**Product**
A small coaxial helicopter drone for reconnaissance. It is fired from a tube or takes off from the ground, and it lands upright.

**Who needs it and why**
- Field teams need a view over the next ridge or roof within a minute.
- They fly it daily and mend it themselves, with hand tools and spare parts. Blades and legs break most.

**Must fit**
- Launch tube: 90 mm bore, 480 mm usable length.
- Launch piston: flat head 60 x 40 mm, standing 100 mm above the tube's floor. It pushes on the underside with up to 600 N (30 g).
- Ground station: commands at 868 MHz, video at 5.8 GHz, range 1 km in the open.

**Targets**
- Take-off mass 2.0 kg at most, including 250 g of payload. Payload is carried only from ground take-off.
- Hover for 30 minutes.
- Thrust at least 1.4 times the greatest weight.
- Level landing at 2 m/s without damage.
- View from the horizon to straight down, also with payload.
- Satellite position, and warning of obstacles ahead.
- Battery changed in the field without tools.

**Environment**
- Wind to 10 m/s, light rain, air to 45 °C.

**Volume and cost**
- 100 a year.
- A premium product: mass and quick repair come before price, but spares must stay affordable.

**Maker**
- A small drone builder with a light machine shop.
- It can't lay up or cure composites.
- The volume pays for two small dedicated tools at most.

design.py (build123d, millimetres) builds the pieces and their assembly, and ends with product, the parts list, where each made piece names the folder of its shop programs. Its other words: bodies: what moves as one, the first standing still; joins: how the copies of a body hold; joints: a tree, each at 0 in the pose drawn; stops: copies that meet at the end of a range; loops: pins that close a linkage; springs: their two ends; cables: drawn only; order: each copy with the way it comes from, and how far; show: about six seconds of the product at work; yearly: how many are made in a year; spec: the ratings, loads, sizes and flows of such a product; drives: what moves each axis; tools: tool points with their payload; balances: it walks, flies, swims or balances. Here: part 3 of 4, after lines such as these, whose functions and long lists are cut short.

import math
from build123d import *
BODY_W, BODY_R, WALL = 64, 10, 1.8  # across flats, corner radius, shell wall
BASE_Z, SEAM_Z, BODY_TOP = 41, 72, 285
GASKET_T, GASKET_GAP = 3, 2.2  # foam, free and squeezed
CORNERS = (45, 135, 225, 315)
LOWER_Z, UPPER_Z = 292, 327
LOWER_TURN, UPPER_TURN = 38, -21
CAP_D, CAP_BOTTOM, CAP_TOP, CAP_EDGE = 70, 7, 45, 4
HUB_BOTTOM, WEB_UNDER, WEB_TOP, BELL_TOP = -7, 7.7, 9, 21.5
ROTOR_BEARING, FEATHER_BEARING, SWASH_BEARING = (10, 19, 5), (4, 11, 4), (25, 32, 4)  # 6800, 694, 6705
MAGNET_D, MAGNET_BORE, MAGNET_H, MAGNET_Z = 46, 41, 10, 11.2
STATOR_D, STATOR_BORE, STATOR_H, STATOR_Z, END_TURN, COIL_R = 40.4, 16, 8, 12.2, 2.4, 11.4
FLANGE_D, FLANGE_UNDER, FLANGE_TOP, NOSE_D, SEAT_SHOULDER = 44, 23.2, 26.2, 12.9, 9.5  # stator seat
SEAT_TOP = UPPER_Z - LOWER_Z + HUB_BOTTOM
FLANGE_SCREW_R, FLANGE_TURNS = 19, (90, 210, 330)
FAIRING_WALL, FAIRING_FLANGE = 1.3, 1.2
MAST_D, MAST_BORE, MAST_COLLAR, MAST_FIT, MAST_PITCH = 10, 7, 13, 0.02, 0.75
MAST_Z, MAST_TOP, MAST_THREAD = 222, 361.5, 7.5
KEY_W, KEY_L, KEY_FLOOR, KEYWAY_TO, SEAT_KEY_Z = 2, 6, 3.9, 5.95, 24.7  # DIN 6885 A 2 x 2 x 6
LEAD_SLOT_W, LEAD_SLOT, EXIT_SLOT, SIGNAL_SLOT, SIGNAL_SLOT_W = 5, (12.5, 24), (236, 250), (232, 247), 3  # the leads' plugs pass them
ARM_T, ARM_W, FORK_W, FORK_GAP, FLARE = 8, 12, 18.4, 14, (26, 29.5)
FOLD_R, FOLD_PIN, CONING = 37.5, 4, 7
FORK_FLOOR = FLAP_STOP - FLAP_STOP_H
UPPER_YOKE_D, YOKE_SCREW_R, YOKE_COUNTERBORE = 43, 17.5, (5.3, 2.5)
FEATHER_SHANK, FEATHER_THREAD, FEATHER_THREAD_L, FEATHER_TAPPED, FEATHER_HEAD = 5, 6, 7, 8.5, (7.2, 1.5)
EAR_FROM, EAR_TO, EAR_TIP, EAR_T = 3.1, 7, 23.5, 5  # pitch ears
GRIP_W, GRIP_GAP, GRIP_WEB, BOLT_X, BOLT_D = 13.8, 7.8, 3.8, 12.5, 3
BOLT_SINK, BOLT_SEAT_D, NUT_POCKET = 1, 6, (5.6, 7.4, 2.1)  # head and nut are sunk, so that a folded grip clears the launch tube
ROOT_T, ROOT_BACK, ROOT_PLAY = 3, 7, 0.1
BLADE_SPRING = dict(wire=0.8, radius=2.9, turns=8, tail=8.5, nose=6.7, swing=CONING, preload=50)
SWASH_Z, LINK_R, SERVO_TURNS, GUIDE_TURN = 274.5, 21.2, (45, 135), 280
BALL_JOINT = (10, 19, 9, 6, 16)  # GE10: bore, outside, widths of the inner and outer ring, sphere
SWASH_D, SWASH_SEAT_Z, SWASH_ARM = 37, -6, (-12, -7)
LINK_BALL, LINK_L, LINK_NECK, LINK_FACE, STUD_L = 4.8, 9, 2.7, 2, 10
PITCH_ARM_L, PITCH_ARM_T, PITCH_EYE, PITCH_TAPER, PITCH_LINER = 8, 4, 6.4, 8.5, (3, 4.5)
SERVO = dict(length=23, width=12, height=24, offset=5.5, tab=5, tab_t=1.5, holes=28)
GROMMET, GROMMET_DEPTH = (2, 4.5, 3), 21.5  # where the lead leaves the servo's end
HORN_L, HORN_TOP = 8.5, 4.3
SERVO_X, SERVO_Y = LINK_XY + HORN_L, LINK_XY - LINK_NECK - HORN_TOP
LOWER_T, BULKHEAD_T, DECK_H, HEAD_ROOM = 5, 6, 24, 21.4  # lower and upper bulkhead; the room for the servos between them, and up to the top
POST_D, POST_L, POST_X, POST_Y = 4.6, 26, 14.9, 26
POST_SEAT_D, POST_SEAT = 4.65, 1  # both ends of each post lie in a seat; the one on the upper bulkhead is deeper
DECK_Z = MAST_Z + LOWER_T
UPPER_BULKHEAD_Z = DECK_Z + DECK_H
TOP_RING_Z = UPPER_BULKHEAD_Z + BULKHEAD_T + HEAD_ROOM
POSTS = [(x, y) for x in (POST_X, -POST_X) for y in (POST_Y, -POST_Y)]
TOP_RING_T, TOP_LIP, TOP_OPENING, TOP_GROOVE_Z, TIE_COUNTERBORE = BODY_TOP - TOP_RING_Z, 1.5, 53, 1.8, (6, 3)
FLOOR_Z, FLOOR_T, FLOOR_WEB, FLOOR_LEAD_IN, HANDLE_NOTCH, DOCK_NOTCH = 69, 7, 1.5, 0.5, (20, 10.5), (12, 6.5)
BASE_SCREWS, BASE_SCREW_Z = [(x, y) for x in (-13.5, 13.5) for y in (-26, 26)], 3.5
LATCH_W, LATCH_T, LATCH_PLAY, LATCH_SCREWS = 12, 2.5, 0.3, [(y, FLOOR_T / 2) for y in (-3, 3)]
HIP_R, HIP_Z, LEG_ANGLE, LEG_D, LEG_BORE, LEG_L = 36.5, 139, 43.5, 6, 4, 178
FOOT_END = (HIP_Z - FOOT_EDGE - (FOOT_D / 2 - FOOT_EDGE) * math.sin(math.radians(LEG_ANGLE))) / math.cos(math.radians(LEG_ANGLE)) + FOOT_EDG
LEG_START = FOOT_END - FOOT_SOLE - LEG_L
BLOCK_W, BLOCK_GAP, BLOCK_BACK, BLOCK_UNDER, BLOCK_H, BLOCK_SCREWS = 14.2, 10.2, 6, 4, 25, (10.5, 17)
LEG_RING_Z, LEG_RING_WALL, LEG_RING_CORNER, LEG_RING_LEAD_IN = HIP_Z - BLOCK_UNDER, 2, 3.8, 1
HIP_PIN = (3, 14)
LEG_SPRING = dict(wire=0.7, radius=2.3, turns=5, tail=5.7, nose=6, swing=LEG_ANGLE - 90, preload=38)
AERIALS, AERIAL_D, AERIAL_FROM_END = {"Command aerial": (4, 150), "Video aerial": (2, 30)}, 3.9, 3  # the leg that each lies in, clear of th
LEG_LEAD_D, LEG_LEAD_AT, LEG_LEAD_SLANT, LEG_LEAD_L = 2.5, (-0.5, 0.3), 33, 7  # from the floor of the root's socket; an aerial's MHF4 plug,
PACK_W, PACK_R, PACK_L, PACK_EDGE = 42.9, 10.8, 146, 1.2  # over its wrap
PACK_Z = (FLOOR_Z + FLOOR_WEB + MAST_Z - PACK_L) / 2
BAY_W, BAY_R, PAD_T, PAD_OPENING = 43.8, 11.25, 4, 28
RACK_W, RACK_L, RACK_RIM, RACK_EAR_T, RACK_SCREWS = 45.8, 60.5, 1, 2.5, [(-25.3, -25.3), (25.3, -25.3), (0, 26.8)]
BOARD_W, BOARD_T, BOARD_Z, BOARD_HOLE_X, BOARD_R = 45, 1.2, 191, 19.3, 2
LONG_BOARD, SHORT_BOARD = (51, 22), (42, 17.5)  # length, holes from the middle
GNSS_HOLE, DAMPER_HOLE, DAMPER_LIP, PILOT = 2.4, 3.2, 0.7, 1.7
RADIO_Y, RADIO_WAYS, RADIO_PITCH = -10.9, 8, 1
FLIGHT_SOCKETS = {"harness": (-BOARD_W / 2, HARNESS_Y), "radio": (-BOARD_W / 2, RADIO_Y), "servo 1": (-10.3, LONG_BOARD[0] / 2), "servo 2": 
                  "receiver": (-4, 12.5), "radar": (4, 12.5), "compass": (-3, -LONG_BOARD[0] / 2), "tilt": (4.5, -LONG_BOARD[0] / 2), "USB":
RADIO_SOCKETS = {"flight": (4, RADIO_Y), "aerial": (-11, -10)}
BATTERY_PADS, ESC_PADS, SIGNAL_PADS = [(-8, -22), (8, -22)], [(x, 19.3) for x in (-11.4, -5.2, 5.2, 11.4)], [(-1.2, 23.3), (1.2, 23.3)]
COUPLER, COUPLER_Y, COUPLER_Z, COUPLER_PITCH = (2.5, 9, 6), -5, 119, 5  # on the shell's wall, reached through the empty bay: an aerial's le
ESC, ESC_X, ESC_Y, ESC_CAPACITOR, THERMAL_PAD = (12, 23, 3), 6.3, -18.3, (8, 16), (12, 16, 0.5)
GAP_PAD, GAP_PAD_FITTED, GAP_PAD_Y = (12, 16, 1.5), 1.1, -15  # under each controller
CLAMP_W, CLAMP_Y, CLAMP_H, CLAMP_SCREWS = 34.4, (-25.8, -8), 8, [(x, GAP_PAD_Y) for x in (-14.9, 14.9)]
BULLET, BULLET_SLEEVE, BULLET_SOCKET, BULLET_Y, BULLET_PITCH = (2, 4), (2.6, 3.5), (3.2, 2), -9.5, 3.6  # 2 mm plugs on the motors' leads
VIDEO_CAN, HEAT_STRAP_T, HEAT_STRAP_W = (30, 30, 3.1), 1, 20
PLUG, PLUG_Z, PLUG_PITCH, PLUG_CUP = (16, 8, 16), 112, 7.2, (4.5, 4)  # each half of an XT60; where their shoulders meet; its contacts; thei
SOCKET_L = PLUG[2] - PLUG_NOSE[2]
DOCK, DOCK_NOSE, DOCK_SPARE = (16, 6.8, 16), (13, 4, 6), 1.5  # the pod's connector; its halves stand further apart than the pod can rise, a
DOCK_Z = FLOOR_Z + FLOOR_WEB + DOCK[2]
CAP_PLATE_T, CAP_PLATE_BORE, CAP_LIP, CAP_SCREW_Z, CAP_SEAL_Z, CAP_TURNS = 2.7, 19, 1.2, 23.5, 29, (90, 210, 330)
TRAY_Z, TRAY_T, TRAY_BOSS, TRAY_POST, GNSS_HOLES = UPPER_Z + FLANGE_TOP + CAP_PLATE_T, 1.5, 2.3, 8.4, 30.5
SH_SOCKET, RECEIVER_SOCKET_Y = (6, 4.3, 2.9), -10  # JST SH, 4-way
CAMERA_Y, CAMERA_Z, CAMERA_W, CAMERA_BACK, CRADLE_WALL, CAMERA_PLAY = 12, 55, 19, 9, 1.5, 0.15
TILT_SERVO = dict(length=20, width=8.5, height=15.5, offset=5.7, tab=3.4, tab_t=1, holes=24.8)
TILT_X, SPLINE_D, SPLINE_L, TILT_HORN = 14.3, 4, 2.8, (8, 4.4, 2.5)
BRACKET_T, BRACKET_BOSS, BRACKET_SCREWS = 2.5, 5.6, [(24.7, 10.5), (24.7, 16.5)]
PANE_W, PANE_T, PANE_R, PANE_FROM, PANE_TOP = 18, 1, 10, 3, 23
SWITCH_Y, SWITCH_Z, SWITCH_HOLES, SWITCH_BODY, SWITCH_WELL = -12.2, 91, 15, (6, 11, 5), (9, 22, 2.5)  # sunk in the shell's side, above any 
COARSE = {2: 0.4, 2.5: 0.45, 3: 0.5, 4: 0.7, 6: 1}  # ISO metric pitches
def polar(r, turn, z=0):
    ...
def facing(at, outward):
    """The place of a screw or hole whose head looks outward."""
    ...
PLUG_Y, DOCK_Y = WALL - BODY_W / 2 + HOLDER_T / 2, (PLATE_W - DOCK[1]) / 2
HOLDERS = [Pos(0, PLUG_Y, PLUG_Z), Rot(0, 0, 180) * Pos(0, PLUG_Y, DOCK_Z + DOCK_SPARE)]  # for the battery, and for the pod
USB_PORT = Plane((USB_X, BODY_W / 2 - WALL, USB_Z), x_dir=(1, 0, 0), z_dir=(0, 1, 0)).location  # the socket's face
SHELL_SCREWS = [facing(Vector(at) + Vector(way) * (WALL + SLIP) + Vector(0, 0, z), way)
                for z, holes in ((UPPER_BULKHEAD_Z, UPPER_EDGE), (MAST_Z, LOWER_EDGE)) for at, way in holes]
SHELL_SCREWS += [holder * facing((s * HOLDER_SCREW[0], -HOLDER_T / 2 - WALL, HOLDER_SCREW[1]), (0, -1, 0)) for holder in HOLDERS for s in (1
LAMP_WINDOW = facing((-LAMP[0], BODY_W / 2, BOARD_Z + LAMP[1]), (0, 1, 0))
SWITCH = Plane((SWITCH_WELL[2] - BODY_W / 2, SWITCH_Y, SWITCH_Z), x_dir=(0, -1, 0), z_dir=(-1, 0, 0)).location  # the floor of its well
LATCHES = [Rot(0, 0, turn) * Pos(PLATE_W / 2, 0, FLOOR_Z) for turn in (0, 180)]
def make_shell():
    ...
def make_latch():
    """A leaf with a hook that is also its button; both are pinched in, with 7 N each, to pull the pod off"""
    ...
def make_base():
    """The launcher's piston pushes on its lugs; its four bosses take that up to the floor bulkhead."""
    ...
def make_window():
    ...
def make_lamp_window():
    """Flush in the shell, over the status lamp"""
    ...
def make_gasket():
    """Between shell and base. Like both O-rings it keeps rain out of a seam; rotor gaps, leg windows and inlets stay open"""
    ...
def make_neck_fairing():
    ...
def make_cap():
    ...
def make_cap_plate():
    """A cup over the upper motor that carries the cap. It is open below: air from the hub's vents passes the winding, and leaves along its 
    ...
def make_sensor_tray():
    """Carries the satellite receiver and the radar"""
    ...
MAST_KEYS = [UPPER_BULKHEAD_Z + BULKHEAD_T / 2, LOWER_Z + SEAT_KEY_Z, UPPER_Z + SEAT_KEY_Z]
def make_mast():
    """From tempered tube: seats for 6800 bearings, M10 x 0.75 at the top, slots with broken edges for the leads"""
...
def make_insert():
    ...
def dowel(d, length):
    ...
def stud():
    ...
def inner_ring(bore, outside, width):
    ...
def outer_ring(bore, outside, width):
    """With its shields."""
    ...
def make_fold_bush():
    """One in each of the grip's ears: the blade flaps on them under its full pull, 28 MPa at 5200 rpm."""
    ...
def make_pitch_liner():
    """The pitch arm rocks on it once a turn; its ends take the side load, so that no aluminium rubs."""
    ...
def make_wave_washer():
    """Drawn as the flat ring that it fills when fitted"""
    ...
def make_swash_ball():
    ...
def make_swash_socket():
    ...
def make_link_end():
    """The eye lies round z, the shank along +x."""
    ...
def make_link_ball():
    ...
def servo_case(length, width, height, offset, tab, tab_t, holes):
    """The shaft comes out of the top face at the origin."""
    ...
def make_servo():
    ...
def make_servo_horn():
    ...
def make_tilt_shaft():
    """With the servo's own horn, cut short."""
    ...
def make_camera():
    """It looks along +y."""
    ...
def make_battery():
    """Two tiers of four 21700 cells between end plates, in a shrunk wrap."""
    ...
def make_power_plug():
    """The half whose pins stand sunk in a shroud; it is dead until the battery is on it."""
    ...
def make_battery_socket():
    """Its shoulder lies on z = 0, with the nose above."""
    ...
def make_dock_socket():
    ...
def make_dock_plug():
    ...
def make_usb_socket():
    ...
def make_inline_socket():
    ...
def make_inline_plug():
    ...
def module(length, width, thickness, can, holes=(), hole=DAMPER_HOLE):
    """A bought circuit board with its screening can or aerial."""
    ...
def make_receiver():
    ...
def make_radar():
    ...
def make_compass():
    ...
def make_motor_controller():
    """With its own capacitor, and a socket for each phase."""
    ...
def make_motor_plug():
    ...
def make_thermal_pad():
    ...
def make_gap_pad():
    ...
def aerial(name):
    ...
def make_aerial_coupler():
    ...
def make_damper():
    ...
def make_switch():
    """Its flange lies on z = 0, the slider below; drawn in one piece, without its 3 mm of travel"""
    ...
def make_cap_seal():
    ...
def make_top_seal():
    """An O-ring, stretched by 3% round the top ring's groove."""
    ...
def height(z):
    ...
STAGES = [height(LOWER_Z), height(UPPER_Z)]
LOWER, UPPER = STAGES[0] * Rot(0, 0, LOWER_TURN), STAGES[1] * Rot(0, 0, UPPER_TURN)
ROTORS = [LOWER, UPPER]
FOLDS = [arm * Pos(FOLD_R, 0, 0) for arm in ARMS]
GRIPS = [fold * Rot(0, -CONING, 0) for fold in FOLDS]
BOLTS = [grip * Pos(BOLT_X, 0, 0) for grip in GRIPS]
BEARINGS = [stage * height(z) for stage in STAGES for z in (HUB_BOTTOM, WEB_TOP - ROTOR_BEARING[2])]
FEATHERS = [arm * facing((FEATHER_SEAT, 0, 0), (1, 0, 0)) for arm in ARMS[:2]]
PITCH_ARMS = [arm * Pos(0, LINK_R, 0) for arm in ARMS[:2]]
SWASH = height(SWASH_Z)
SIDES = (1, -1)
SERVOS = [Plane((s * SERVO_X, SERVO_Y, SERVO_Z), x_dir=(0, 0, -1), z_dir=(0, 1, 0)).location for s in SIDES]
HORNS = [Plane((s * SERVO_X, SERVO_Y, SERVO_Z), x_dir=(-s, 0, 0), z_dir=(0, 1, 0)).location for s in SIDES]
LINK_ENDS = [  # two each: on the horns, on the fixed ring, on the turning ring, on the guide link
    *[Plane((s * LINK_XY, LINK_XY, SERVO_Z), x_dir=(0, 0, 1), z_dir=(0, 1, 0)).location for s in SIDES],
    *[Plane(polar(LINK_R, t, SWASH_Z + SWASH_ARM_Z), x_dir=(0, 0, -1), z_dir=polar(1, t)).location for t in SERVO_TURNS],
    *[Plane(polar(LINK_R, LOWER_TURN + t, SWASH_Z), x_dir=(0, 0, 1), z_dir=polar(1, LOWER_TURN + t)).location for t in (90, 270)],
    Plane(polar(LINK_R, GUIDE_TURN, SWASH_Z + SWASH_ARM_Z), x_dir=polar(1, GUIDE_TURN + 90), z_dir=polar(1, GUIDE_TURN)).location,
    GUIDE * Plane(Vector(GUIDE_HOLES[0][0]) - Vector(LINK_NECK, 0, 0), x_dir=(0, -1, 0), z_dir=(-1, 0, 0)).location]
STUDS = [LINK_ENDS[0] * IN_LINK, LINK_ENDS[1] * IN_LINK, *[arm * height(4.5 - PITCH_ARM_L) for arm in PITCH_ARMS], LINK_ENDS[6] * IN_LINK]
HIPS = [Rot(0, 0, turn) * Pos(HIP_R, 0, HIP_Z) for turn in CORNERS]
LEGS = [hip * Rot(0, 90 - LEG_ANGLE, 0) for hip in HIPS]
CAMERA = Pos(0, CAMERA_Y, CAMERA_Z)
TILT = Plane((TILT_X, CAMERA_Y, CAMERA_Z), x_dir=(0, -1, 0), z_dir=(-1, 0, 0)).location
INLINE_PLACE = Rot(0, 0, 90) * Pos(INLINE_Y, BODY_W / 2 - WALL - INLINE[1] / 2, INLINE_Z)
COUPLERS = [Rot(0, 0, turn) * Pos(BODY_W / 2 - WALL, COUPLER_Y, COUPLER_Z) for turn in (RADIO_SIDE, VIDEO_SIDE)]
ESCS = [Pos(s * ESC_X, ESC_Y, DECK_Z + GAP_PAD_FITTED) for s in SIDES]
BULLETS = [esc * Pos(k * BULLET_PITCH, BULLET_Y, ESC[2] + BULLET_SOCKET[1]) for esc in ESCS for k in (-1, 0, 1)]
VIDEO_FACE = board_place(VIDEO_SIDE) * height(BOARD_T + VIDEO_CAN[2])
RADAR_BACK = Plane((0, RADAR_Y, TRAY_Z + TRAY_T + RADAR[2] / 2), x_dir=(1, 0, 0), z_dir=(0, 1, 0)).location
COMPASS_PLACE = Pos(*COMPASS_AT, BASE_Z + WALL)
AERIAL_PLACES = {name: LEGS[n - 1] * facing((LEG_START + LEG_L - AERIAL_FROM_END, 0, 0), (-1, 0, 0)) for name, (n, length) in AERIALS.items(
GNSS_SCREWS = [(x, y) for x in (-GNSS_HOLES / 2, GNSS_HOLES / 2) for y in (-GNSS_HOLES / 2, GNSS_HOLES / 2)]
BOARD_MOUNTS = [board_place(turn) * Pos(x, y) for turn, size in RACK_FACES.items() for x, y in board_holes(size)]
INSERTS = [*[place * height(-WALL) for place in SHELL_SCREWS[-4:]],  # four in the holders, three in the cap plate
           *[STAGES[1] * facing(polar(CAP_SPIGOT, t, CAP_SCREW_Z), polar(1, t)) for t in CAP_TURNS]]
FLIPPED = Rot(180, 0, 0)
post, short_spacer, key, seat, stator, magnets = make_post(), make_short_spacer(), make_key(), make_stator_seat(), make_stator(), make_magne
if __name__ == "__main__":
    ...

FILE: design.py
    grip, upper_blade, lower_blade, blade_spring, hinge_screw = make_blade_grip(), make_upper_blade(), make_lower_blade(), make_blade_spring(), make_hinge_screw()
    block, root, leg, foot, leg_spring, fold_bush = make_leg_block(), make_leg_root(), make_leg(), make_foot(), make_leg_spring(), make_fold_bush()
    link_eye, link_ball, pitch_arm, pitch_bush, feathering_pin = make_link_end(), make_link_ball(), make_pitch_arm(), make_pitch_bush(), make_feathering_pin()
    pad, damper, horn, servo, controller = make_battery_pad(), make_damper(), make_servo_horn(), make_servo(), make_motor_controller()
    latch, weight, root_bush, thermal_pad, gap_pad = make_latch(), make_blade_weight(), make_root_bush(), make_thermal_pad(), make_gap_pad()
    assembly = Compound(children=[
        height(SEAM_Z) * make_shell(),  # Shell-1
        height(BASE_Z) * make_base(),  # Base-1
        height(BASE_Z) * make_window(),  # Window-1
        LAMP_WINDOW * height(-PANE_T) * make_lamp_window(),  # Lamp window-1
        height(SEAM_Z - GASKET_GAP) * make_gasket(),  # Gasket-1
        STAGES[0] * make_neck_fairing(),  # Neck fairing-1
        STAGES[1] * make_cap(),  # Cap-1
        STAGES[1] * make_cap_plate(),  # Cap plate-1
        STAGES[1] * height(CAP_SEAL_Z) * make_cap_seal(),  # Cap seal-1
        height(TRAY_Z) * make_sensor_tray(),  # Sensor tray-1
        height(TRAY_Z + TRAY_POST) * make_receiver(),  # Satellite receiver-1
        RADAR_BACK * make_radar(),  # Radar-1
        height(MAST_Z) * make_mast(),  # Mast-1
        STAGES[1] * height(SEAT_TOP) * nut(MAST_D, 16, 5),  # Mast nut-1
        *[Pos(0, KEY_FLOOR, z) * key for z in MAST_KEYS],  # Key
        height(MAST_Z) * make_lower_bulkhead(),  # Lower bulkhead-1
        height(UPPER_BULKHEAD_Z) * make_upper_bulkhead(),  # Upper bulkhead-1
        height(FLOOR_Z) * make_floor_bulkhead(),  # Floor bulkhead-1
        height(TOP_RING_Z) * make_top_ring(),  # Top ring-1
        height(TOP_RING_Z + TOP_GROOVE_Z) * make_top_seal(),  # Top seal-1
        *[Pos(x, y, z + POST_SEAT - POST_L) * post for z in (UPPER_BULKHEAD_Z, TOP_RING_Z) for x, y in POSTS],  # Post
        *[Pos(x, y, BODY_TOP - TIE_COUNTERBORE[1]) * cap_screw(3, 60) for x, y in POSTS],  # Tie screw
        *[place * flat_screw(2, 6) for place in SHELL_SCREWS],  # Shell screw
        *[place * latch for place in LATCHES],  # Latch
        *[place * facing((0, y, z), (1, 0, 0)) * flat_screw(2, 6) for place in LATCHES for y, z in LATCH_SCREWS],  # Latch screw
        *[STAGES[1] * facing(polar(CAP_D / 2, t, CAP_SCREW_Z), polar(1, t)) * flat_screw(2, 5) for t in CAP_TURNS],  # Cap screw
        *[Pos(x, y, BASE_Z + BASE_SCREW_Z) * FLIPPED * cap_screw(2.5, 30) for x, y in BASE_SCREWS],  # Base screw
        *[Pos(polar(FLANGE_SCREW_R, t, LOWER_Z + FLANGE_TOP + FAIRING_FLANGE)) * button_screw(2.5, 4) for t in FLANGE_TURNS],  # Fairing screw
        *[Pos(polar(FLANGE_SCREW_R, t, TRAY_Z + TRAY_BOSS)) * button_screw(2.5, 8) for t in FLANGE_TURNS],  # Tray screw
        *[Pos(x, y, TRAY_Z + TRAY_POST + BOARD_T) * tapping_screw(6.5) for x, y in GNSS_SCREWS],  # Receiver screw
        height(UPPER_BULKHEAD_Z + BULKHEAD_T) * make_long_spacer(),  # Long spacer-1
        *[height(z) * short_spacer for z in (SWASH_Z + BALL_JOINT[2] / 2, *[r + HUB_BOTTOM + ROTOR_BEARING[2] for r in (LOWER_Z, UPPER_Z)])],  # Short spacer
        LOWER * make_lower_hub(),  # Lower hub-1
        UPPER * make_upper_hub(),  # Upper hub-1
        *[place * inner_ring(*ROTOR_BEARING) for place in BEARINGS],  # Rotor bearing inner
        *[place * outer_ring(*ROTOR_BEARING) for place in BEARINGS],  # Rotor bearing outer
        *[stage * height(HUB_BOTTOM + ROTOR_BEARING[2]) * make_wave_washer() for stage in STAGES],  # Wave washer
        *[stage * seat for stage in STAGES],  # Stator seat
        *[stage * height(STATOR_Z) * stator for stage in STAGES],  # Stator
        *[rotor * height(MAGNET_Z) * magnets for rotor in ROTORS],  # Magnet ring
        LOWER * make_feathering_yoke(),  # Feathering yoke-1
        UPPER * make_upper_yoke(),  # Upper yoke-1
        *[UPPER * Pos(polar(YOKE_SCREW_R, t, YOKE_COUNTERBORE[1] - ARM_T / 2)) * FLIPPED * cap_screw(2.5, 10) for t in CORNERS],  # Yoke screw
        *[place * inner_ring(*FEATHER_BEARING) for place in FEATHERS],  # Feathering bearing inner
        *[place * outer_ring(*FEATHER_BEARING) for place in FEATHERS],  # Feathering bearing outer
        *[place * height(FEATHER_BEARING[2]) * feathering_pin for place in FEATHERS],  # Feathering pin
        *[place * grip for place in GRIPS],  # Blade grip
        *[place * facing((0, s * GRIP_W / 2, 0), (0, -s, 0)) * fold_bush for place in GRIPS for s in SIDES],  # Fold bush
        *[place * lower_blade for place in BOLTS[:2]],  # Lower blade
        *[place * weight_plane().location * weight for place in BOLTS[:2]],  # Blade weight
        *[place * upper_blade for place in BOLTS[2:]],  # Upper blade
        *[place * height(-ROOT_T / 2) * root_bush for place in BOLTS],  # Root bush
        *[place * height(BOLT_SINK - ARM_T / 2) * FLIPPED * button_screw(3, 8) for place in BOLTS],  # Blade bolt
        *[place * height(ARM_T / 2 - BOLT_SINK) * Rot(0, 0, 90) * nut(3, 5.5, 1.5) for place in BOLTS],  # Blade nut
        *[place * blade_spring for place in FOLDS],  # Blade spring
        *[place * facing((0, FORK_W / 2 + HEAD_PLAY, 0), (0, 1, 0)) * hinge_screw for place in FOLDS],  # Hinge screw
        *[place * facing((0, -FORK_W / 2, 0), (0, -1, 0)) * lock_nut(3, 5.5, 2.4, 1.6) for place in FOLDS],  # Hinge nut
        SWASH * make_swash_ball(),  # Swash ball-1
        SWASH * make_swash_socket(),  # Swash socket-1
        SWASH * make_swash_fixed_ring(),  # Swash fixed ring-1
        SWASH * height(SWASH_SEAT_Z) * inner_ring(*SWASH_BEARING),  # Swash bearing inner-1
        SWASH * height(SWASH_SEAT_Z) * outer_ring(*SWASH_BEARING),  # Swash bearing outer-1
        SWASH * Rot(0, 0, LOWER_TURN) * make_swash_turning_ring(),  # Swash turning ring-1
        GUIDE * make_guide_post(),  # Guide post-1
        *[Pos(x, y, UPPER_BULKHEAD_Z) * FLIPPED * cap_screw(2, 10) for x, y in GUIDE_SCREWS],  # Guide screw
        *[place * pitch_arm for place in PITCH_ARMS],  # Pitch arm
        *[place * facing((PITCH_ARM_T / 2, 0, 0), (-1, 0, 0)) * make_pitch_liner() for place in PITCH_ARMS],  # Pitch liner
        *[place * facing((EAR_FROM, 0, 0), (-1, 0, 0)) * pitch_bush for place in PITCH_ARMS],  # Pitch bush
        *[place * facing((EAR_FROM - BUSH_L, 0, 0), (-1, 0, 0)) * cap_screw(2, 8) for place in PITCH_ARMS],  # Pitch screw
        *[place * link_eye for place in LINK_ENDS],  # Link end
        *[place * link_ball for place in LINK_ENDS],  # Link ball
        *[place * height(LINK_FACE) * cap_screw(2, 8) for place in LINK_ENDS],  # Link screw
        *[place * stud() for place in STUDS],  # Link stud
        *[place * servo for place in SERVOS],  # Servo
        *[place * horn for place in HORNS],  # Servo horn
        *[place * Pos(SERVO["offset"] + k * SERVO["holes"] / 2, 0, -SERVO["tab"]) * cap_screw(2, 6) for place in SERVOS for k in SIDES],  # Servo screw
        *[Pos(s * ESC_X, GAP_PAD_Y, DECK_Z) * gap_pad for s in SIDES],  # Gap pad
        *[place * controller for place in ESCS],  # Motor controller
        height(DECK_Z) * make_controller_clamp(),  # Controller clamp-1
        *[Pos(x, y, DECK_Z + CLAMP_H) * cap_screw(2, 12) for x, y in CLAMP_SCREWS],  # Clamp screw
        *[place * make_motor_plug() for place in BULLETS],  # Motor plug
        height(MAST_Z) * make_battery_rack(),  # Battery rack-1
        *[Pos(x, y, MAST_Z - RACK_EAR_T) * FLIPPED * cap_screw(2.5, 8) for x, y in RACK_SCREWS],  # Rack screw
        board_place(POWER_SIDE) * make_power_board(),  # Power board-1
        board_place(FLIGHT_SIDE) * make_flight_board(),  # Flight board-1
        board_place(RADIO_SIDE) * make_radio_board(),  # Radio board-1
        board_place(VIDEO_SIDE) * module(BOARD_W, SHORT_BOARD[0], BOARD_T, VIDEO_CAN, board_holes(SHORT_BOARD)),  # Video transmitter-1
        *[VIDEO_FACE * Pos(s * ESC_X, 0) * thermal_pad for s in SIDES],  # Thermal pad
        VIDEO_FACE * height(THERMAL_PAD[2]) * make_heat_strap(),  # Heat strap-1
        *[place * damper for place in BOARD_MOUNTS],  # Damper
        *[place * height(BOARD_T + DAMPER_LIP) * tapping_screw(6.5) for place in BOARD_MOUNTS],  # Board screw
        *[place * make_aerial_coupler() for place in COUPLERS],  # Aerial coupler
        height(PACK_Z) * make_battery(),  # Battery-1
        *[height(z) * pad for z in (FLOOR_Z + FLOOR_WEB, MAST_Z - PAD_T)],  # Battery pad
        Pos(0, -PACK_W / 2, PLUG_Z) * make_battery_handle(),  # Battery handle-1
        HOLDERS[0] * make_battery_socket(),  # Battery socket-1
        HOLDERS[0] * make_power_plug(),  # Power plug-1
        Pos(0, DOCK_Y, DOCK_Z + DOCK_SPARE) * make_dock_socket(),  # Dock socket-1
        Pos(0, DOCK_Y, DOCK_Z) * make_dock_plug(),  # Dock plug-1
        HOLDERS[0] * make_plug_holder(),  # Plug holder-1
        HOLDERS[1] * make_dock_holder(),  # Dock holder-1
        USB_PORT * make_usb_socket(),  # USB socket-1
        *[place * make_insert() for place in INSERTS],  # Insert
        INLINE_PLACE * make_inline_socket(),  # Inline socket-1
        INLINE_PLACE * make_inline_plug(),  # Inline plug-1
        height(LEG_RING_Z) * make_leg_ring(),  # Leg ring-1
        *[place * block for place in HIPS],  # Leg block
        *[place * facing((-BLOCK_FLOOR, 0, z), (1, 0, 0)) * cap_screw(2.5, 6) for place in HIPS for z in BLOCK_SCREWS],  # Block screw
        *[place * facing((0, -HIP_PIN[1] / 2, 0), (0, 1, 0)) * dowel(*HIP_PIN) for place in HIPS],  # Leg pin
        *[place * leg_spring for place in HIPS],  # Leg spring
        *[place * root for place in LEGS],  # Leg root
        *[place * facing((LEG_START, 0, 0), (1, 0, 0)) * leg for place in LEGS],  # Leg
        *[place * facing((FOOT_END, 0, 0), (-1, 0, 0)) * foot for place in LEGS],  # Foot
        AERIAL_PLACES["Command aerial"] * aerial("Command aerial"),  # Command aerial-1
        AERIAL_PLACES["Video aerial"] * aerial("Video aerial"),  # Video aerial-1
        COMPASS_PLACE * make_compass(),  # Compass-1
        CAMERA * Pos(TILT_X, 0, 0) * make_camera_bracket(),  # Camera bracket-1
        *[Pos(x, y, FLOOR_Z - BRACKET_T) * FLIPPED * button_screw(2.5, 8) for x, y in BRACKET_SCREWS],  # Bracket screw
        TILT * servo_case(**TILT_SERVO),  # Tilt servo-1
        TILT * make_tilt_shaft(),  # Tilt shaft-1
        *[TILT * Pos(TILT_SERVO["offset"] + k * TILT_SERVO["holes"] / 2, 0, -TILT_SERVO["tab"] - TILT_SERVO["tab_t"]) * FLIPPED * tapping_screw(6.5) for k in SIDES],  # Tilt servo screw
        CAMERA * make_camera_cradle(),  # Camera cradle-1
        CAMERA * facing((CAMERA_W / 2 + CAMERA_PLAY, 0, 0), (-1, 0, 0)) * flat_screw(2, 5),  # Cradle screw-1
        CAMERA * make_camera(),  # Camera-1
        CAMERA * facing((-CAMERA_W / 2 - CAMERA_PLAY - CRADLE_WALL, 0, 0), (-1, 0, 0)) * cap_screw(2, 4),  # Camera screw-1
        SWITCH * height(-WALL) * FLIPPED * make_switch(),  # Main switch-1
        *[SWITCH * Pos(0, s * SWITCH_HOLES / 2) * flat_screw(2, 5) for s in SIDES],  # Switch screw
    ])


# ---------------------------------------------------------------- product

def copies(name, *numbers):
    return [f"{name}-{n}" for n in numbers]


def every(name, count):
    return copies(name, *range(1, count + 1))


def spot(place, x=0, y=0, z=0):
    return [round(v, 3) for v in (place * Pos(x, y, z)).position]


def way(place, x=0, y=0, z=0):
    return [round(v, 5) for v in (place * Pos(x, y, z)).position - place.position]


def made(folder, material, finish, **more):
    return dict(folder=folder, material=material, finish=finish, **more)


def thread(d, start, end, male=False, pitch=None):
    return {"male": male, "d": d, "pitch": pitch or COARSE[d], "from": list(start), "to": list(end)}


def put(names, source=None, travel=0):
    step = {"put": [names] if isinstance(names, str) else list(names)}
    return step | {"from": list(source), "travel": travel} if source else step


def group(name, *steps):
    return {"group": name, "steps": list(steps)}


AL, HARD_AL, SOFT_AL, NYLON, BLADE_NYLON = "aluminium 6061-T6", "aluminium 7075-T6", "aluminium 1050-H14", "PA12", "PA6-GF30"
STAINLESS, STAINLESS_SHEET = "stainless steel 303", "stainless steel 304"
HARD_STAINLESS, ALLOY_STEEL, SPRING_STEEL = "stainless steel 420", "alloy steel 42CrMo4", "stainless spring steel 301"
BLACK, DARK, BRIGHT, CARBON = "#111113 plastic", "#151517 anodised aluminium", "aluminium", "#2b2b2e plastic"
ABOVE, BELOW = (0, 0, 1), (0, 0, -1)
BLACK_STEEL = {"finish": "blackened steel"}  # bought with black zinc-nickel plate against rain
MOTOR = "frameless brushless outrunner motor 4008, 560 rpm/V, 14.4 V 300 W"
CYCLIC_SERVO = "metal-geared servo 23 x 12 x 27, 6 V 1.6 A, 0.36 N m"
CAMERA_SERVO = "micro servo 20 x 8.5 x 18, 6 V, 0.07 N m"
BALL_LINK, SPHERICAL, THIN_BEARING = "ball link M2 with 4.8 mm ball", "spherical plain bearing GE10C 10x19x9", "ball bearing 6705 ZZ 25x32x4"
SMALL_BEARING = "ball bearing 694 ZZ 4x11x4"  # 350 N static; full cyclic at 5200 rpm puts 185 N on each

PIECES = {
    "Shell": made("shell", NYLON, BLACK),
    "Base": made("base", NYLON, BLACK),
    "Latch": made("latch", NYLON, BLACK),
    "Window": made("window", "acrylic", "clear"),

    "Lamp window": made("lamp_window", "acrylic", "clear"),
    "Gasket": made("gasket", "foam", "black foam"),
    "Neck fairing": made("neck_fairing", NYLON, BLACK),
    "Cap": made("cap", NYLON, BLACK),
    "Cap plate": made("cap_plate", NYLON, BLACK),
    "Sensor tray": made("sensor_tray", NYLON, BLACK),
    "Mast": made("mast", ALLOY_STEEL, "nickel"),
    "Lower bulkhead": made("lower_bulkhead", AL, BRIGHT),
    "Upper bulkhead": made("upper_bulkhead", AL, BRIGHT),
    "Floor bulkhead": made("floor_bulkhead", AL, BRIGHT),
    "Top ring": made("top_ring", AL, DARK),
    "Post": made("post", AL, BRIGHT),
    "Long spacer": made("long_spacer", AL, BRIGHT),
    "Short spacer": made("short_spacer", AL, BRIGHT),
    "Lower hub": made("lower_hub", AL, DARK),
    "Upper hub": made("upper_hub", AL, DARK),
    "Stator seat": made("stator_seat", AL, BRIGHT),
    "Feathering yoke": made("feathering_yoke", HARD_AL, BRIGHT, threads=[thread(FEATHER_THREAD, (s * FORK_FLOOR, 0, 0), (s * (FORK_FLOOR - FEATHER_TAPPED), 0, 0)) for s in SIDES]),
    "Upper yoke": made("upper_yoke", HARD_AL, BRIGHT),
    "Feathering pin": made("feathering_pin", STAINLESS, "stainless steel",
                           threads=[thread(FEATHER_THREAD, (0, 0, FEATHER_THREAD_FROM), (0, 0, FEATHER_PIN_L - FEATHER_NECK[1]), male=True)]),
    "Blade grip": made("blade_grip", HARD_AL, DARK),
    "Root bush": made("root_bush", STAINLESS, "stainless steel"),
    "Blade weight": made("blade_weight", STAINLESS_SHEET, "stainless steel"),
    "Lower blade": made("lower_blade", BLADE_NYLON, CARBON),
    "Upper blade": made("upper_blade", BLADE_NYLON, CARBON),
    "Blade spring": made("blade_spring", SPRING_STEEL, "blackened steel"),
    "Hinge screw": made("hinge_screw", HARD_STAINLESS, "stainless steel"),
    "Swash fixed ring": made("swash_fixed_ring", HARD_AL, BRIGHT),
    "Swash turning ring": made("swash_turning_ring", HARD_AL, BRIGHT),
    "Guide post": made("guide_post", HARD_AL, BRIGHT),
    "Pitch arm": made("pitch_arm", HARD_AL, BRIGHT),
    "Pitch bush": made("pitch_bush", STAINLESS, "stainless steel"),
    "Battery rack": made("battery_rack", NYLON, "grey plastic"),
    "Plug holder": made("plug_holder", NYLON, "grey plastic"),
    "Dock holder": made("dock_holder", NYLON, "grey plastic"),
    "Controller clamp": made("controller_clamp", NYLON, "grey plastic"),
    "Battery handle": made("battery_handle", NYLON, "grey plastic"),
    "Heat strap": made("heat_strap", SOFT_AL, BRIGHT),
    "Battery pad": made("battery_pad", "foam", "dark grey foam"),
    "Power board": made("power_board", "FR4", "green plastic"),
    "Flight board": made("flight_board", "FR4", "green plastic"),
    "Radio board": made("radio_board", "FR4", "green plastic"),
    "Leg ring": made("leg_ring", AL, DARK),
    "Leg block": made("leg_block", HARD_AL, DARK),
    "Leg root": made("leg_root", HARD_AL, DARK),
    "Foot": made("foot", NYLON, BLACK),
    "Leg spring": made("leg_spring", SPRING_STEEL, "blackened steel"),
    "Camera bracket": made("camera_bracket", NYLON, BLACK),
    "Camera cradle": made("camera_cradle", NYLON, BLACK),
    "Stator": {"bought": MOTOR, "finish": "copper", "grams": 64},
    "Magnet ring": {"bought": MOTOR, "finish": "steel", "grams": 24},
    "Rotor bearing inner": {"bought": "BEARING 6800"},
    "Rotor bearing outer": {"bought": "BEARING 6800"},
    "Feathering bearing inner": {"bought": SMALL_BEARING, "finish": "steel", "grams": 0.6},
    "Feathering bearing outer": {"bought": SMALL_BEARING, "finish": "steel", "grams": 1.1},
    "Fold bush": {"bought": "PTFE-lined wrapped bush ISO 3547 4x5.5x3, dry running, stainless back", "finish": "stainless steel", "grams": 0.25},
    "Pitch liner": {"bought": "self-lubricating polymer plain bearing ISO 3547 3x4.5x4", "finish": "#d8c98a plastic", "grams": 0.05},
    "Leg": {"bought": "pultruded glass-fibre epoxy tube 6 x 4 x 178, 42 GPa, 900 MPa in bending", "finish": BLACK, "grams": 5.5},
    "Swash bearing inner": {"bought": THIN_BEARING, "finish": "steel", "grams": 3},
    "Swash bearing outer": {"bought": THIN_BEARING, "finish": "steel", "grams": 4},
    "Swash ball": {"bought": SPHERICAL, "finish": "steel", "grams": 7},
    "Swash socket": {"bought": SPHERICAL, "finish": "steel", "grams": 4},
    "Wave washer": {"bought": "wave washer 15 x 18.8 for bearing preload, 1.5 high free", "finish": "steel", "material": "spring steel", "grams": 0.2},
    "Link end": {"bought": BALL_LINK, "finish": "black plastic", "material": "PA6", "grams": 0.15, "threads": [thread(2, (LINK_L, 0, 0), (LINK_L - 5.3, 0, 0))]},
    "Link ball": {"bought": BALL_LINK, "finish": "stainless steel", "grams": 0.35},
    "Servo": {"bought": CYCLIC_SERVO, "finish": "#8a1c1c paint", "grams": 19},
    "Servo horn": {"bought": CYCLIC_SERVO, "finish": BRIGHT, "grams": 1.2, "threads": [thread(2, (HORN_L, 0, HORN_TOP), (HORN_L, 0, HORN_TOP - 3))]},
    "Tilt servo": {"bought": CAMERA_SERVO, "finish": "blue plastic", "grams": 4.5},
    "Tilt shaft": {"bought": CAMERA_SERVO, "finish": "brass", "grams": 0.5, "threads": [thread(2, (0, 0, SPLINE_L), (0, 0, SPLINE_L - 4.5))]},
    "Camera": {"bought": "HD camera 19 x 19, 5 V 1 W", "finish": "black plastic", "grams": 9,
               "threads": [thread(2, (s * CAMERA_W / 2, 0, 0), (s * (CAMERA_W / 2 - 4), 0, 0)) for s in SIDES]},
    "Battery": {"bought": "lithium-ion battery pack 4S2P 21700, 14.4 V 10 Ah 50 A, with protection board, 60 A fuse and thermistor", "finish": "#3f6fb0 plastic", "grams": 600},
    "Power plug": {"bought": "XT60 plug, 60 A", "finish": "yellow plastic", "grams": 3.5},
    "Battery socket": {"bought": "XT60 socket, 60 A", "finish": "yellow plastic", "grams": 3.5},
    "Dock socket": {"bought": "blind-mate socket, 14-way, 2 A, 3 mm of wipe, 5000 matings", "finish": "black plastic", "grams": 2},
    "Dock plug": {"bought": "blind-mate plug, 14-way, 2 A, 3 mm of wipe, 5000 matings", "finish": "black plastic", "grams": 2},
    "USB socket": {"bought": "USB-C socket, potted, IP67, with its resistors, surge diodes and lead", "finish": "black plastic", "grams": 1},
    "Inline socket": {"bought": "wire-to-wire socket, 4-way, 1.25 mm, 1 A", "finish": "white plastic", "grams": 0.2},
    "Inline plug": {"bought": "wire-to-wire plug, 4-way, 1.25 mm, 1 A", "finish": "white plastic", "grams": 0.1},
    "Motor controller": {"bought": "brushless motor controller (ESC) 4S 35 A, with speed governor and current limit, insulated, with 330 uF 35 V polymer capacitor", "finish": "black plastic", "grams": 8},
    "Motor plug": {"bought": "bullet plug 2 mm, 25 A, sleeved", "finish": "brass", "grams": 0.25},
    "Gap pad": {"bought": "soft insulating thermal gap pad 12 x 16 x 1.5, 3 W/m K", "finish": "grey rubber", "material": "silicone", "grams": 0.6},
    "Thermal pad": {"bought": "self-adhesive thermal pad 12 x 16 x 0.5", "finish": "grey plastic", "grams": 0.2},
    "Satellite receiver": {"bought": "GNSS receiver module with patch aerial, 5 V 0.3 W", "finish": "#c9b28a plastic", "grams": 15},
    "Compass": {"bought": "three-axis compass module, potted, 3.3 V 0.01 W", "finish": "black plastic", "grams": 0.8},
    "Radar": {"bought": "60 GHz radar module, 5 V 0.5 W", "finish": "green plastic", "grams": 2},
    "Video transmitter": {"bought": "digital video transmitter module, 14.4 V 4 W", "finish": "aluminium", "grams": 16},
    "Main switch": {"bought": "sealed slide switch 30 V 0.5 A", "finish": "black plastic", "grams": 2,
                    "threads": [thread(2, (0, s * SWITCH_HOLES / 2, 0), (0, s * SWITCH_HOLES / 2, 2.5)) for s in SIDES]},
    "Command aerial": {"bought": "flexible sleeve dipole aerial 868 MHz, with lead and MHF4 plug", "finish": "black plastic", "grams": 2},
    "Video aerial": {"bought": "sleeve dipole aerial 5.8 GHz, with lead and MHF4 plug", "finish": "black plastic", "grams": 1},
    "Aerial coupler": {"bought": "self-adhesive coaxial coupler, two MHF4 sockets, 50 ohm", "finish": "green plastic", "grams": 0.2},
    "Damper": {"bought": "silicone damping grommet M2", "finish": "blue rubber", "material": "silicone", "grams": 0.05},
    "Cap seal": {"bought": "ORING 64x1.5"},
    "Top seal": {"bought": "O-ring 68 x 1.5", "finish": "black rubber", "material": "silicone", "grams": 0.5},
    "Key": {"bought": "parallel key DIN 6885 A 2x2x6", "finish": "steel", "material": "steel C45", "grams": 0.2},
    "Mast nut": {"bought": "ISO4035 M10x0.75"},
    "Blade nut": {"bought": "ISO4035 M3"} | BLACK_STEEL,
    "Hinge nut": {"bought": "ISO10511 M3"},
    "Insert": {"bought": "INSERT M2x4"},
    "Leg pin": {"bought": "dowel pin ISO 8734 3x14, hardened stainless", "finish": "stainless steel", "material": HARD_STAINLESS, "grams": 0.8},
    "Base screw": {"bought": "ISO4762 M2.5x30", "finish": "stainless steel", "material": "stainless steel 316"},  # not magnetic: the compass lies near
    "Link stud": {"bought": "ROD M2x10"},
    **{name: {"bought": size} | BLACK_STEEL for name, size in {
        "Tie screw": "ISO4762 M3x60", "Shell screw": "ISO10642 M2x6", "Cap screw": "ISO10642 M2x5", "Clamp screw": "ISO4762 M2x12",
        "Fairing screw": "ISO7380 M2.5x4", "Tray screw": "ISO7380 M2.5x8", "Receiver screw": "TAPPING 2.2x6.5", "Yoke screw": "ISO4762 M2.5x10",
        "Blade bolt": "ISO7380 M3x8", "Guide screw": "ISO4762 M2x10", "Pitch screw": "ISO4762 M2x8", "Link screw": "ISO4762 M2x8",
        "Servo screw": "ISO4762 M2x6", "Rack screw": "ISO4762 M2.5x8", "Board screw": "TAPPING 2.2x6.5", "Block screw": "ISO4762 M2.5x6",
        "Bracket screw": "ISO7380 M2.5x8", "Tilt servo screw": "TAPPING 2.2x6.5", "Cradle screw": "ISO10642 M2x5", "Camera screw": "ISO4762 M2x4",
        "Switch screw": "ISO10642 M2x5", "Latch screw": "ISO10642 M2x6"}.items()},
}

BLADES = ["Lower blade-1", "Lower blade-2", "Upper blade-1", "Upper blade-2"]
YOKES = ["Feathering yoke-1"] * 2 + ["Upper yoke-1"] * 2
CARRIERS = ["yoke"] * 2 + ["upper rotor"] * 2
FOUR, TWO = (1, 2, 3, 4), (1, 2)
IN_LEG = {n: [f"{name}-1" for name in AERIALS if AERIALS[name][0] == n] for n in FOUR}
HOLDER_COPIES = ["Plug holder-1", "Dock holder-1"]

BODIES = {
    "frame": ["Shell-1"],
    "lower rotor": ["Lower hub-1", "Magnet ring-1", "Wave washer-1", *copies("Rotor bearing outer", 1, 2), *every("Feathering bearing outer", 2)],
    "upper rotor": ["Upper hub-1", "Magnet ring-2", "Wave washer-2", "Upper yoke-1", *copies("Rotor bearing outer", 3, 4), *every("Yoke screw", 4),
                    *copies("Hinge screw", 3, 4), *copies("Hinge nut", 3, 4), *copies("Blade spring", 3, 4)],
    "yoke": ["Feathering yoke-1",
             *[c for name in ("Feathering pin", "Feathering bearing inner", "Pitch bush", "Pitch screw", "Hinge screw", "Hinge nut", "Blade spring") for c in every(name, 2)]],
    **{f"blade {n}": [f"Blade grip-{n}", BLADES[n - 1], f"Blade bolt-{n}", f"Blade nut-{n}", f"Root bush-{n}", *copies("Fold bush", 2 * n - 1, 2 * n),
                      *[f"Blade weight-{n}"] * (n in TWO)] for n in FOUR},
    "swashplate": ["Swash fixed ring-1", "Swash socket-1", "Swash bearing inner-1", *copies("Link ball", 3, 4, 7), *copies("Link screw", 3, 4, 7)],
    "guide link": ["Link stud-5", *copies("Link end", 7, 8)],
    "swash ring": ["Swash turning ring-1", "Swash bearing outer-1", *copies("Link ball", 5, 6), *copies("Link screw", 5, 6)],
    **{f"pitch link {n}": [f"Pitch arm-{n}", f"Pitch liner-{n}", f"Link stud-{n + 2}", f"Link end-{n + 4}"] for n in TWO},
    **{f"horn {n}": [f"Servo horn-{n}", f"Link ball-{n}", f"Link screw-{n}"] for n in TWO},
    **{f"servo link {n}": [f"Link stud-{n}", *copies("Link end", n, n + 2)] for n in TWO},
    **{f"leg {n}": [f"Leg root-{n}", f"Leg-{n}", f"Foot-{n}", *IN_LEG[n]] for n in FOUR},
    "camera": ["Tilt shaft-1", "Camera cradle-1", "Cradle screw-1", "Camera-1", "Camera screw-1"],
}

HUBS = ["Lower hub-1", "Upper hub-1"]
BALL_CARRIERS = [*every("Servo horn", 2), *["Swash fixed ring-1"] * 2, *["Swash turning ring-1"] * 2, "Swash fixed ring-1", "Guide post-1"]

JOINS = [
    # Retaining compound for 175 C; each hub's lower bearing cures under the wave washer's preload
    *[[f"Stator-{n}", f"Stator seat-{n}", "glue"] for n in TWO],
    *[[part, hub, "glue"] for n, hub in zip(TWO, HUBS) for part in (f"Magnet ring-{n}", *copies("Rotor bearing outer", 2 * n - 1, 2 * n))],
    *[[f"Feathering bearing outer-{n}", HUBS[0], "glue"] for n in TWO],  # they cure against the pins' shoulders, which leaves no end play
    *[[part, "Swash fixed ring-1", "glue"] for part in ("Swash socket-1", "Swash bearing inner-1")],
    ["Swash bearing outer-1", "Swash turning ring-1", "glue"],
    *[[bush, f"Blade grip-{n}", "glue"] for n in FOUR for bush in copies("Fold bush", 2 * n - 1, 2 * n)],  # the fork's cheeks also shut them in
    *[[f"Leg pin-{n}", f"Leg block-{n}", "glue"] for n in FOUR],  # the shell's window also closes over its ends
    # Threadlocker that a key undoes; the frame's screws take it too
    ["Mast nut-1", "Mast-1", "glue"],
    *[[f"Blade nut-{n}", f"Blade bolt-{n}", "glue"] for n in FOUR],  # only snug: the blade lines itself up in its grip
    *[[f"Yoke screw-{n}", HUBS[1], "glue"] for n in FOUR],
    *[[f"{name}-{n}", "Feathering yoke-1", "glue"] for n in TWO for name in ("Feathering pin", "Pitch screw")],
    *[[f"Link screw-{n}", carrier, "glue"] for n, carrier in enumerate(BALL_CARRIERS, 1)],
    *[[f"Link stud-{n}", end, "glue"] for n, end in enumerate((*every("Link end", 2), *every("Pitch arm", 2), "Link end-7"), 1)],  # the other end sets the length, and can't turn on its ball
    # Adhesive; couplers, inline socket, foam and pads bring their own
    *[[f"Leg-{n}", f"{end}-{n}", "glue"] for n in FOUR for end in ("Leg root", "Foot")],
    *[[f"Root bush-{n}", BLADES[n - 1], "glue"] for n in FOUR],
    *[[f"Blade weight-{n}", BLADES[n - 1], "glue"] for n in TWO],
    *[[part, f"Leg-{n}", "glue"] for n in FOUR for part in IN_LEG[n]],
    *[[f"Gap pad-{n}", part, "glue"] for n in TWO for part in ("Lower bulkhead-1", f"Motor controller-{n}")],  # until the clamp is on
    *[[f"Thermal pad-{n}", part, "glue"] for n in TWO for part in ("Video transmitter-1", "Heat strap-1")],
    *[[part, "Shell-1", "glue"] for part in (*every("Aerial coupler", 2), "Inline socket-1")],
    ["Window-1", "Base-1", "glue"], ["Lamp window-1", "Shell-1", "glue"], ["Radar-1", "Sensor tray-1", "glue"], ["Compass-1", "Base-1", "glue"],
    ["Power plug-1", "Plug holder-1", "glue"], ["Dock socket-1", "Dock holder-1", "glue"], ["USB socket-1", "Dock holder-1", "glue"],
    ["Dock plug-1", "Floor bulkhead-1", "glue"],
    ["Battery handle-1", "Battery-1", "glue"], ["Battery socket-1", "Battery handle-1", "glue"],
    ["Gasket-1", "Base-1", "glue"], ["Battery pad-1", "Floor bulkhead-1", "glue"], ["Battery pad-2", "Lower bulkhead-1", "glue"],
    *[[f"Latch-{n}", "Shell-1", "snap"] for n in TWO],
    *[[f"Pitch liner-{n}", f"Pitch arm-{n}", "press"] for n in TWO],  # soft enough to leave the eye under 30 MPa
    *[[f"Insert-{n}", HOLDER_COPIES[(n - 1) // 2], "press"] for n in FOUR],  # knurled, and melted in
    *[[f"Insert-{n}", "Cap plate-1", "press"] for n in (5, 6, 7)],
    # Plugged by hand, and held by their spring contacts
    ["Battery socket-1", "Power plug-1", "press"], ["Inline plug-1", "Inline socket-1", "press"],
    *[[f"Motor plug-{n}", f"Motor controller-{(n + 2) // 3}", "press"] for n in range(1, 7)],
]

SERVO_SWING = 24  # 9 to 10.6 degrees of cyclic pitch; the controller holds both servos together within this circle, less 2 degrees for each rad/s of body rate
FOLDED = 90 + CONING + 0.8
STOWED = {"lower rotor": LOWER_TURN, "upper rotor": -90 - UPPER_TURN}  # the blades lie on the body's four faces
JOINTS = [
    {"name": "upper rotor", "type": "hinge", "on": "frame", "moves": "upper rotor", "at": spot(UPPER), "axis": ABOVE},
    {"name": "lower rotor", "type": "hinge", "on": "frame", "moves": "lower rotor", "at": spot(LOWER), "axis": BELOW},
    *[{"name": f"servo {n}", "type": "hinge", "on": "frame", "moves": f"horn {n}", "at": spot(SERVOS[n - 1]), "axis": [0, SIDES[n - 1], 0],
       "range": [-SERVO_SWING, SERVO_SWING]} for n in TWO],
    *[{"name": f"servo link {n}", "type": "ball", "on": f"horn {n}", "moves": f"servo link {n}", "at": spot(LINK_ENDS[n - 1]), "axis": ABOVE} for n in TWO],
    {"name": "guide link", "type": "ball", "on": "frame", "moves": "guide link", "at": spot(LINK_ENDS[7]), "axis": way(LINK_ENDS[7], x=1)},
    {"name": "swashplate", "type": "ball", "on": "frame", "moves": "swashplate", "at": spot(SWASH), "axis": ABOVE},
    {"name": "swash ring", "type": "hinge", "on": "swashplate", "moves": "swash ring", "at": spot(SWASH, z=SWASH_SEAT_Z + SWASH_BEARING[2] / 2), "axis": BELOW},
    {"name": "feathering", "type": "hinge", "on": "lower rotor", "moves": "yoke", "at": spot(LOWER), "axis": way(LOWER, x=1)},
    *[{"name": f"pitch link {n}", "type": "hinge", "on": "yoke", "moves": f"pitch link {n}", "at": spot(PITCH_ARMS[n - 1]), "axis": way(LOWER, x=1)} for n in TWO],
    *[{"name": f"fold {n}", "type": "hinge", "on": CARRIERS[n - 1], "moves": f"blade {n}", "at": spot(FOLDS[n - 1]), "axis": way(FOLDS[n - 1], y=1),
       "range": [0, FOLDED], "after": STOWED} for n in FOUR],  # sprung open, like the legs; the launch tube keeps both folded
    *[{"name": f"leg {n}", "type": "hinge", "on": "frame", "moves": f"leg {n}", "at": spot(HIPS[n - 1]), "axis": way(HIPS[n - 1], y=1),
       "range": [0, LEG_ANGLE + 1], "lifted": True} for n in FOUR],
    {"name": "camera tilt", "type": "hinge", "on": "frame", "moves": "camera", "at": spot(TILT), "axis": [-1, 0, 0], "range": [0, 90]},
]

LOOPS = [
    *[{"between": [f"servo link {n}", "swashplate"], "type": "ball", "at": spot(LINK_ENDS[n + 1]), "axis": way(LINK_ENDS[n + 1], z=1)} for n in TWO],
    *[{"between": [f"pitch link {n}", "swash ring"], "type": "ball", "at": spot(LINK_ENDS[n + 3]), "axis": way(LINK_ENDS[n + 3], z=1)} for n in TWO],
    {"between": ["guide link", "swashplate"], "type": "ball", "at": spot(LINK_ENDS[6]), "axis": way(LINK_ENDS[6], z=1)},
]

SPRINGS = [
    *[{"copy": f"Blade spring-{n}", "from": [CARRIERS[n - 1], spot(FOLDS[n - 1], *spring_path(**BLADE_SPRING)[0])],
       "to": [f"blade {n}", spot(FOLDS[n - 1], *spring_path(**BLADE_SPRING)[-1])]} for n in FOUR],
    *[{"copy": f"Leg spring-{n}", "from": ["frame", spot(HIPS[n - 1], *spring_path(**LEG_SPRING)[0])],
       "to": [f"leg {n}", spot(HIPS[n - 1], *spring_path(**LEG_SPRING)[-1])]} for n in FOUR],
]


def cable(d, finish, *points):
    """Points are (place, direction) on the frame, or (body, place, direction)."""
    return {"d": d, "finish": f"{finish} rubber",
            "through": [[p[0] if len(p) == 3 else "frame", [round(v, 2) for v in p[-2]], [round(v, 4) for v in Vector(*p[-1]).normalized()]] for p in points]}


def ribbon(apart, d, finishes, *points):
    """Leads side by side."""
    middle = (len(finishes) - 1) / 2
    return [cable(d, finish, *[(Vector(*at) + Vector(*apart) * (middle - k), heading) for at, heading in points]) for k, finish in enumerate(finishes)]


def on_board(side, at, above):
    return spot(board_place(side), *at, BOARD_T + above)


def phase_lead(stage, side, k):
    """From the end turns over the stator's back iron, through both slots into the mast, down it, and out to its plug on the controller.

    Three leads pass a slot as a triangle. The upper motor's move aside in the bore, and leave it below the lower motor's."""
    across, layer, upper = (k - 1) * PHASE_LEAD / 2, 0.87 * PHASE_LEAD, side < 0
    y, level, mouth = layer * (k % 2 - 1), STATOR_Z + STATOR_H + 1.8 + layer * (k % 2), -8.8
    points = [((across, -COIL_R, stage + level), (0, 1, 0)), ((across, y, stage + level - COIL_R - y), BELOW)]
    x, y, out = (2 * across, y + layer * 1.16, LEAD_EXIT - 2.2 * layer) if upper else (across, y, LEAD_EXIT)
    out -= layer * (k % 2)
    points += [((x, y, LOWER_Z + FLANGE_TOP), BELOW)] * upper + [((x, y, out + y - mouth), BELOW)]
    points += [((across, -3.5, out + y - mouth - math.sqrt((y - mouth) ** 2 - (mouth + 3.5) ** 2)), (0, -0.8, -0.6))] * upper
    plug = Vector(spot(BULLETS[3 * upper + k], z=BULLET_SLEEVE[1]))
    bend = max(out - plug.Z, 3.1 * PHASE_LEAD)
    fan = Vector(plug.X - across, plug.Y - mouth + bend).normalized()
    return cable(PHASE_LEAD, ("red", "yellow", "black")[k], *points, ((across, mouth, out), (0, -1, 0)), (plug - fan * bend + (0, 0, bend), fan), (plug, BELOW))


def servo_lead(side, socket):
    """Up out of the servo's end, over the upper bulkhead and down through its window, past the mast and down to the flight board."""
    y, top, x = SERVO_Y - GROMMET_DEPTH, UPPER_BULKHEAD_Z + 2.5, abs(FLIGHT_SOCKETS[socket][0])
    points = [((SERVO_X, y, top - 1), ABOVE), ((SERVO_X, y, top), ABOVE), ((SERVO_X - 6.2, y, top + 6.2), (-1, 0, 0)), ((SERVO_X - 12.4, y, top), BELOW),
              ((SERVO_X - 12.4, y + 8, top - 8), (-0.1, 1, -0.2)), ((9, 10, DECK_Z + 10), (0, 1, -0.45)), ((x, 26.4, DECK_Z - 3), BELOW)]
    return cable(1.5, "orange", *[((side * px, py, pz), (side * dx, dy, dz)) for (px, py, pz), (dx, dy, dz) in points],
                 (on_board(FLIGHT_SIDE, FLIGHT_SOCKETS[socket], LOCK_UP), BELOW))


def sensor_lead(side, socket, *start):
    """Down the mast behind the phase leads, and out through the signal slot."""
    x, y = 1.85 * side, 2.05
    return cable(1.3, "blue", *start, ((x, y, MAST_TOP - 14), BELOW), ((x, y, SIGNAL_SLOT[1] - 1), BELOW), ((0.7 * side, 3.2, SIGNAL_SLOT[1] - 8), (0, 0.5, -1)),
                 ((0.7 * side, 8, SIGNAL_SLOT[1] - 11.5), (0, 1, -0.2)), ((-FLIGHT_SOCKETS[socket][0], 26.9, DECK_Z - 2), BELOW),
                 (on_board(FLIGHT_SIDE, FLIGHT_SOCKETS[socket], LOCK_UP), BELOW))


def docked(x, end):
    """Where leads leave the dock: below the pod's plug (end -1), or above the shell's socket (end 1)."""
    return (x, DOCK_Y, DOCK_Z + end * DOCK[2] + DOCK_SPARE * (end > 0)), ABOVE


def aerial_leads(name, side, socket):
    """Up the leg, out of its root, over the block and down inside the leg ring to the coupler; from there up to the board."""
    (n, length), wall = AERIALS[name], Rot(0, 0, side)
    leg, body, x = LEGS[n - 1], f"leg {n}", BODY_W / 2 - WALL - COUPLER[0] / 2
    near, far = COUPLER_Y - COUPLER_PITCH / 2, COUPLER_Y + COUPLER_PITCH / 2
    loop = [((27.3, -23, RING_TOP + 3), (0, 1, 0)), ((26.4, -13, RING_TOP + 3.3), (-0.15, 1, 0)), ((BAY + 0.4, -9, RING_TOP - 1), BELOW),  # it takes up the leg's swing
            ((BAY + 1, near, LEG_RING_Z), BELOW), ((x, near, COUPLER_Z), BELOW)]
    return [cable(COAX, "black", (body, spot(AERIAL_PLACES[name], z=length), way(leg, x=-1)), (body, spot(leg, LEG_START + 4), way(leg, x=-1)),
                  *[(body, spot(leg * LEG_LEAD, z=z), way(leg * LEG_LEAD, z=1)) for z in (0.6, LEG_LEAD_L - 1.5)],
                  (spot(HIPS[n - 1], 1.5, 0, BLOCK_H - BLOCK_UNDER - 2), ABOVE), *[(spot(wall, *at), way(wall, *heading)) for at, heading in loop]),
            cable(COAX, "black", *[(spot(wall, out, far, z), ABOVE) for out, z in ((x, COUPLER_Z), (BAY + 1, LEG_RING_Z), (BAY + 1, RING_TOP))], (socket, ABOVE))]


def radio_lead(k):
    """Both sockets lie level and have their contacts in the same order; the radio's stands back, which leaves 26 mm of lead to plug in."""
    y = RADIO_Y + (k - (RADIO_WAYS - 1) / 2) * RADIO_PITCH
    return cable(0.8, "grey", (on_board(FLIGHT_SIDE, (FLIGHT_SOCKETS["radio"][0], y), SOCKET_UP), (1, 0, 0)), ((28.2, 21, BOARD_Z + y), (0, -1, 0)),
                 (on_board(RADIO_SIDE, (RADIO_SOCKETS["flight"][0], y), SOCKET_UP), (0, -1, 0)))


PHASE_LEAD, COAX, LEAD_EXIT, SOCKET_UP, LOCK_UP, ESC_UNDER, BAY = 1.75, 1.1, EXIT_SLOT[1] - 4.5, 1.5, 1, DECK_Z + GAP_PAD_FITTED, 25.6
RING_TOP, SENSOR_Z = LEG_RING_Z + BLOCK_H, TRAY_Z + TRAY_POST - SH_SOCKET[2] / 2
PLUG_CUPS, SOCKET_CUPS = PLUG_Z + PLUG[2] + PLUG_CUP[1], PLUG_Z - SOCKET_L - PLUG_CUP[1]
POLES, SERVO_CORES = [(-PLUG_PITCH / 2, "red"), (PLUG_PITCH / 2, "black")], ("black", "red", "orange")

# Supply rails
#   14.4 V, 18 A in hover and 48 A at peak: battery (own protection, fuse and thermistor), XT60, 2.5 mm2 leads, power board; there the main switch's
#       transistors, the shunt, a surge diode and ceramic capacitors; on to both 35 A controllers, each with its own capacitor, by 1.5 mm2 leads.
#       The flight board reads the shunt, and holds the battery's current to that peak; more than 340 W it allows for 5 s once a minute
#   14.4 V, 0.3 A: fuse and transistor on the power board; video transmitter, which feeds the camera. The flight board keeps it off until launch
#   6 V, 4 A: converter on the power board, two 3 A contacts of the harness, flight board; both cyclic servos (1.6 A each at stall, on 3 A contacts),
#       and through a 0.5 A resetting fuse the tilt servo
#   5 V, 1 A: converter on the power board, harness, flight board; satellite receiver, radar and radio board
#   3.3 V, 0.3 A each: regulators on the flight board, which feeds the compass, and on the radio board
# Lower and upper motor: controllers 1 and 2, three AWG 16 thin-wall ETFE leads each (200 C; 13 A rms in hover, 23 A at peak) with 2 mm plugs that pass
#       the mast; all cables fill 44% of its bore. No brake or encoder, the windings are sensed. Each controller holds its motor to the drive's speed and peak torque
# Controllers' commands, battery voltage and current: flight board, harness, power board
# Servos: timer outputs of the flight board, a three-core lead each; the tilt servo's, like the camera's cable, passes the dock
# Receiver and radar: a serial port each, by screened four-core cables inside the mast. They are fed down it by their JST SUR plugs, 4.4 x 1.75,
#       which pass beside all other leads
# Compass: an I2C bus of its own, by a screened four-core cable through the dock
# Radio board: an eight-core lead from the flight board. Command and video aerials: a coaxial lead each from its board to a coupler, and on into a leg
# Service: USB-C socket, a screened four-core cable to the flight board, for firmware, settings and the log; the motors are locked while a host is on it.
#       Its plug has five ways, one for the screen, so that it can't change places with the compass's four-way or the tilt servo's three-way
# Battery change, without tools: pinch both latches, pull the pod off its dock, and draw the battery off its plug by the handle; it is charged outside
# Stop: the main switch in the shell's side opens the transistors on the power board, and with them every drive.
#       Its plug has three ways, one empty, so that it can't change places with the video transmitter's two-way
CABLES = [
    *[phase_lead(stage, side, k) for stage, side in zip((LOWER_Z, UPPER_Z), SIDES) for k in range(3)],
    *[cable(3.4, colour, ((x, -PACK_W / 2, SOCKET_CUPS - 9), (0, -0.8, 0.6)), ((x, PLUG_Y, SOCKET_CUPS), ABOVE)) for x, colour in POLES],
    *[cable(3.4, colour, ((x, PLUG_Y, PLUG_CUPS), ABOVE), ((1.8 * x, -25.2, RING_TOP - 10), (0.04 * x, 0, 1)), ((pad[0] * 0.97, -26.1, RING_TOP), (0, -0.2, 1)),
            (on_board(POWER_SIDE, (pad[0], pad[1] - 2), 1.8), ABOVE), (on_board(POWER_SIDE, pad, 1.8), ABOVE)) for (x, colour), pad in zip(POLES, BATTERY_PADS)],
    *[cable(2.6, colour, (on_board(POWER_SIDE, pad, 1.35), ABOVE), ((x, -26.7, MAST_Z), ABOVE), ((x, -26.7, ESC_UNDER), ABOVE))
      for x, colour, pad in zip((-9.4, -4.4, 4.4, 9.4), ("red", "black", "black", "red"), ESC_PADS)],
    *[cable(1.2, "white", (on_board(POWER_SIDE, pad, 0.65), ABOVE), ((1.5 * pad[0], -26.7, ESC_UNDER), ABOVE)) for pad in SIGNAL_PADS],
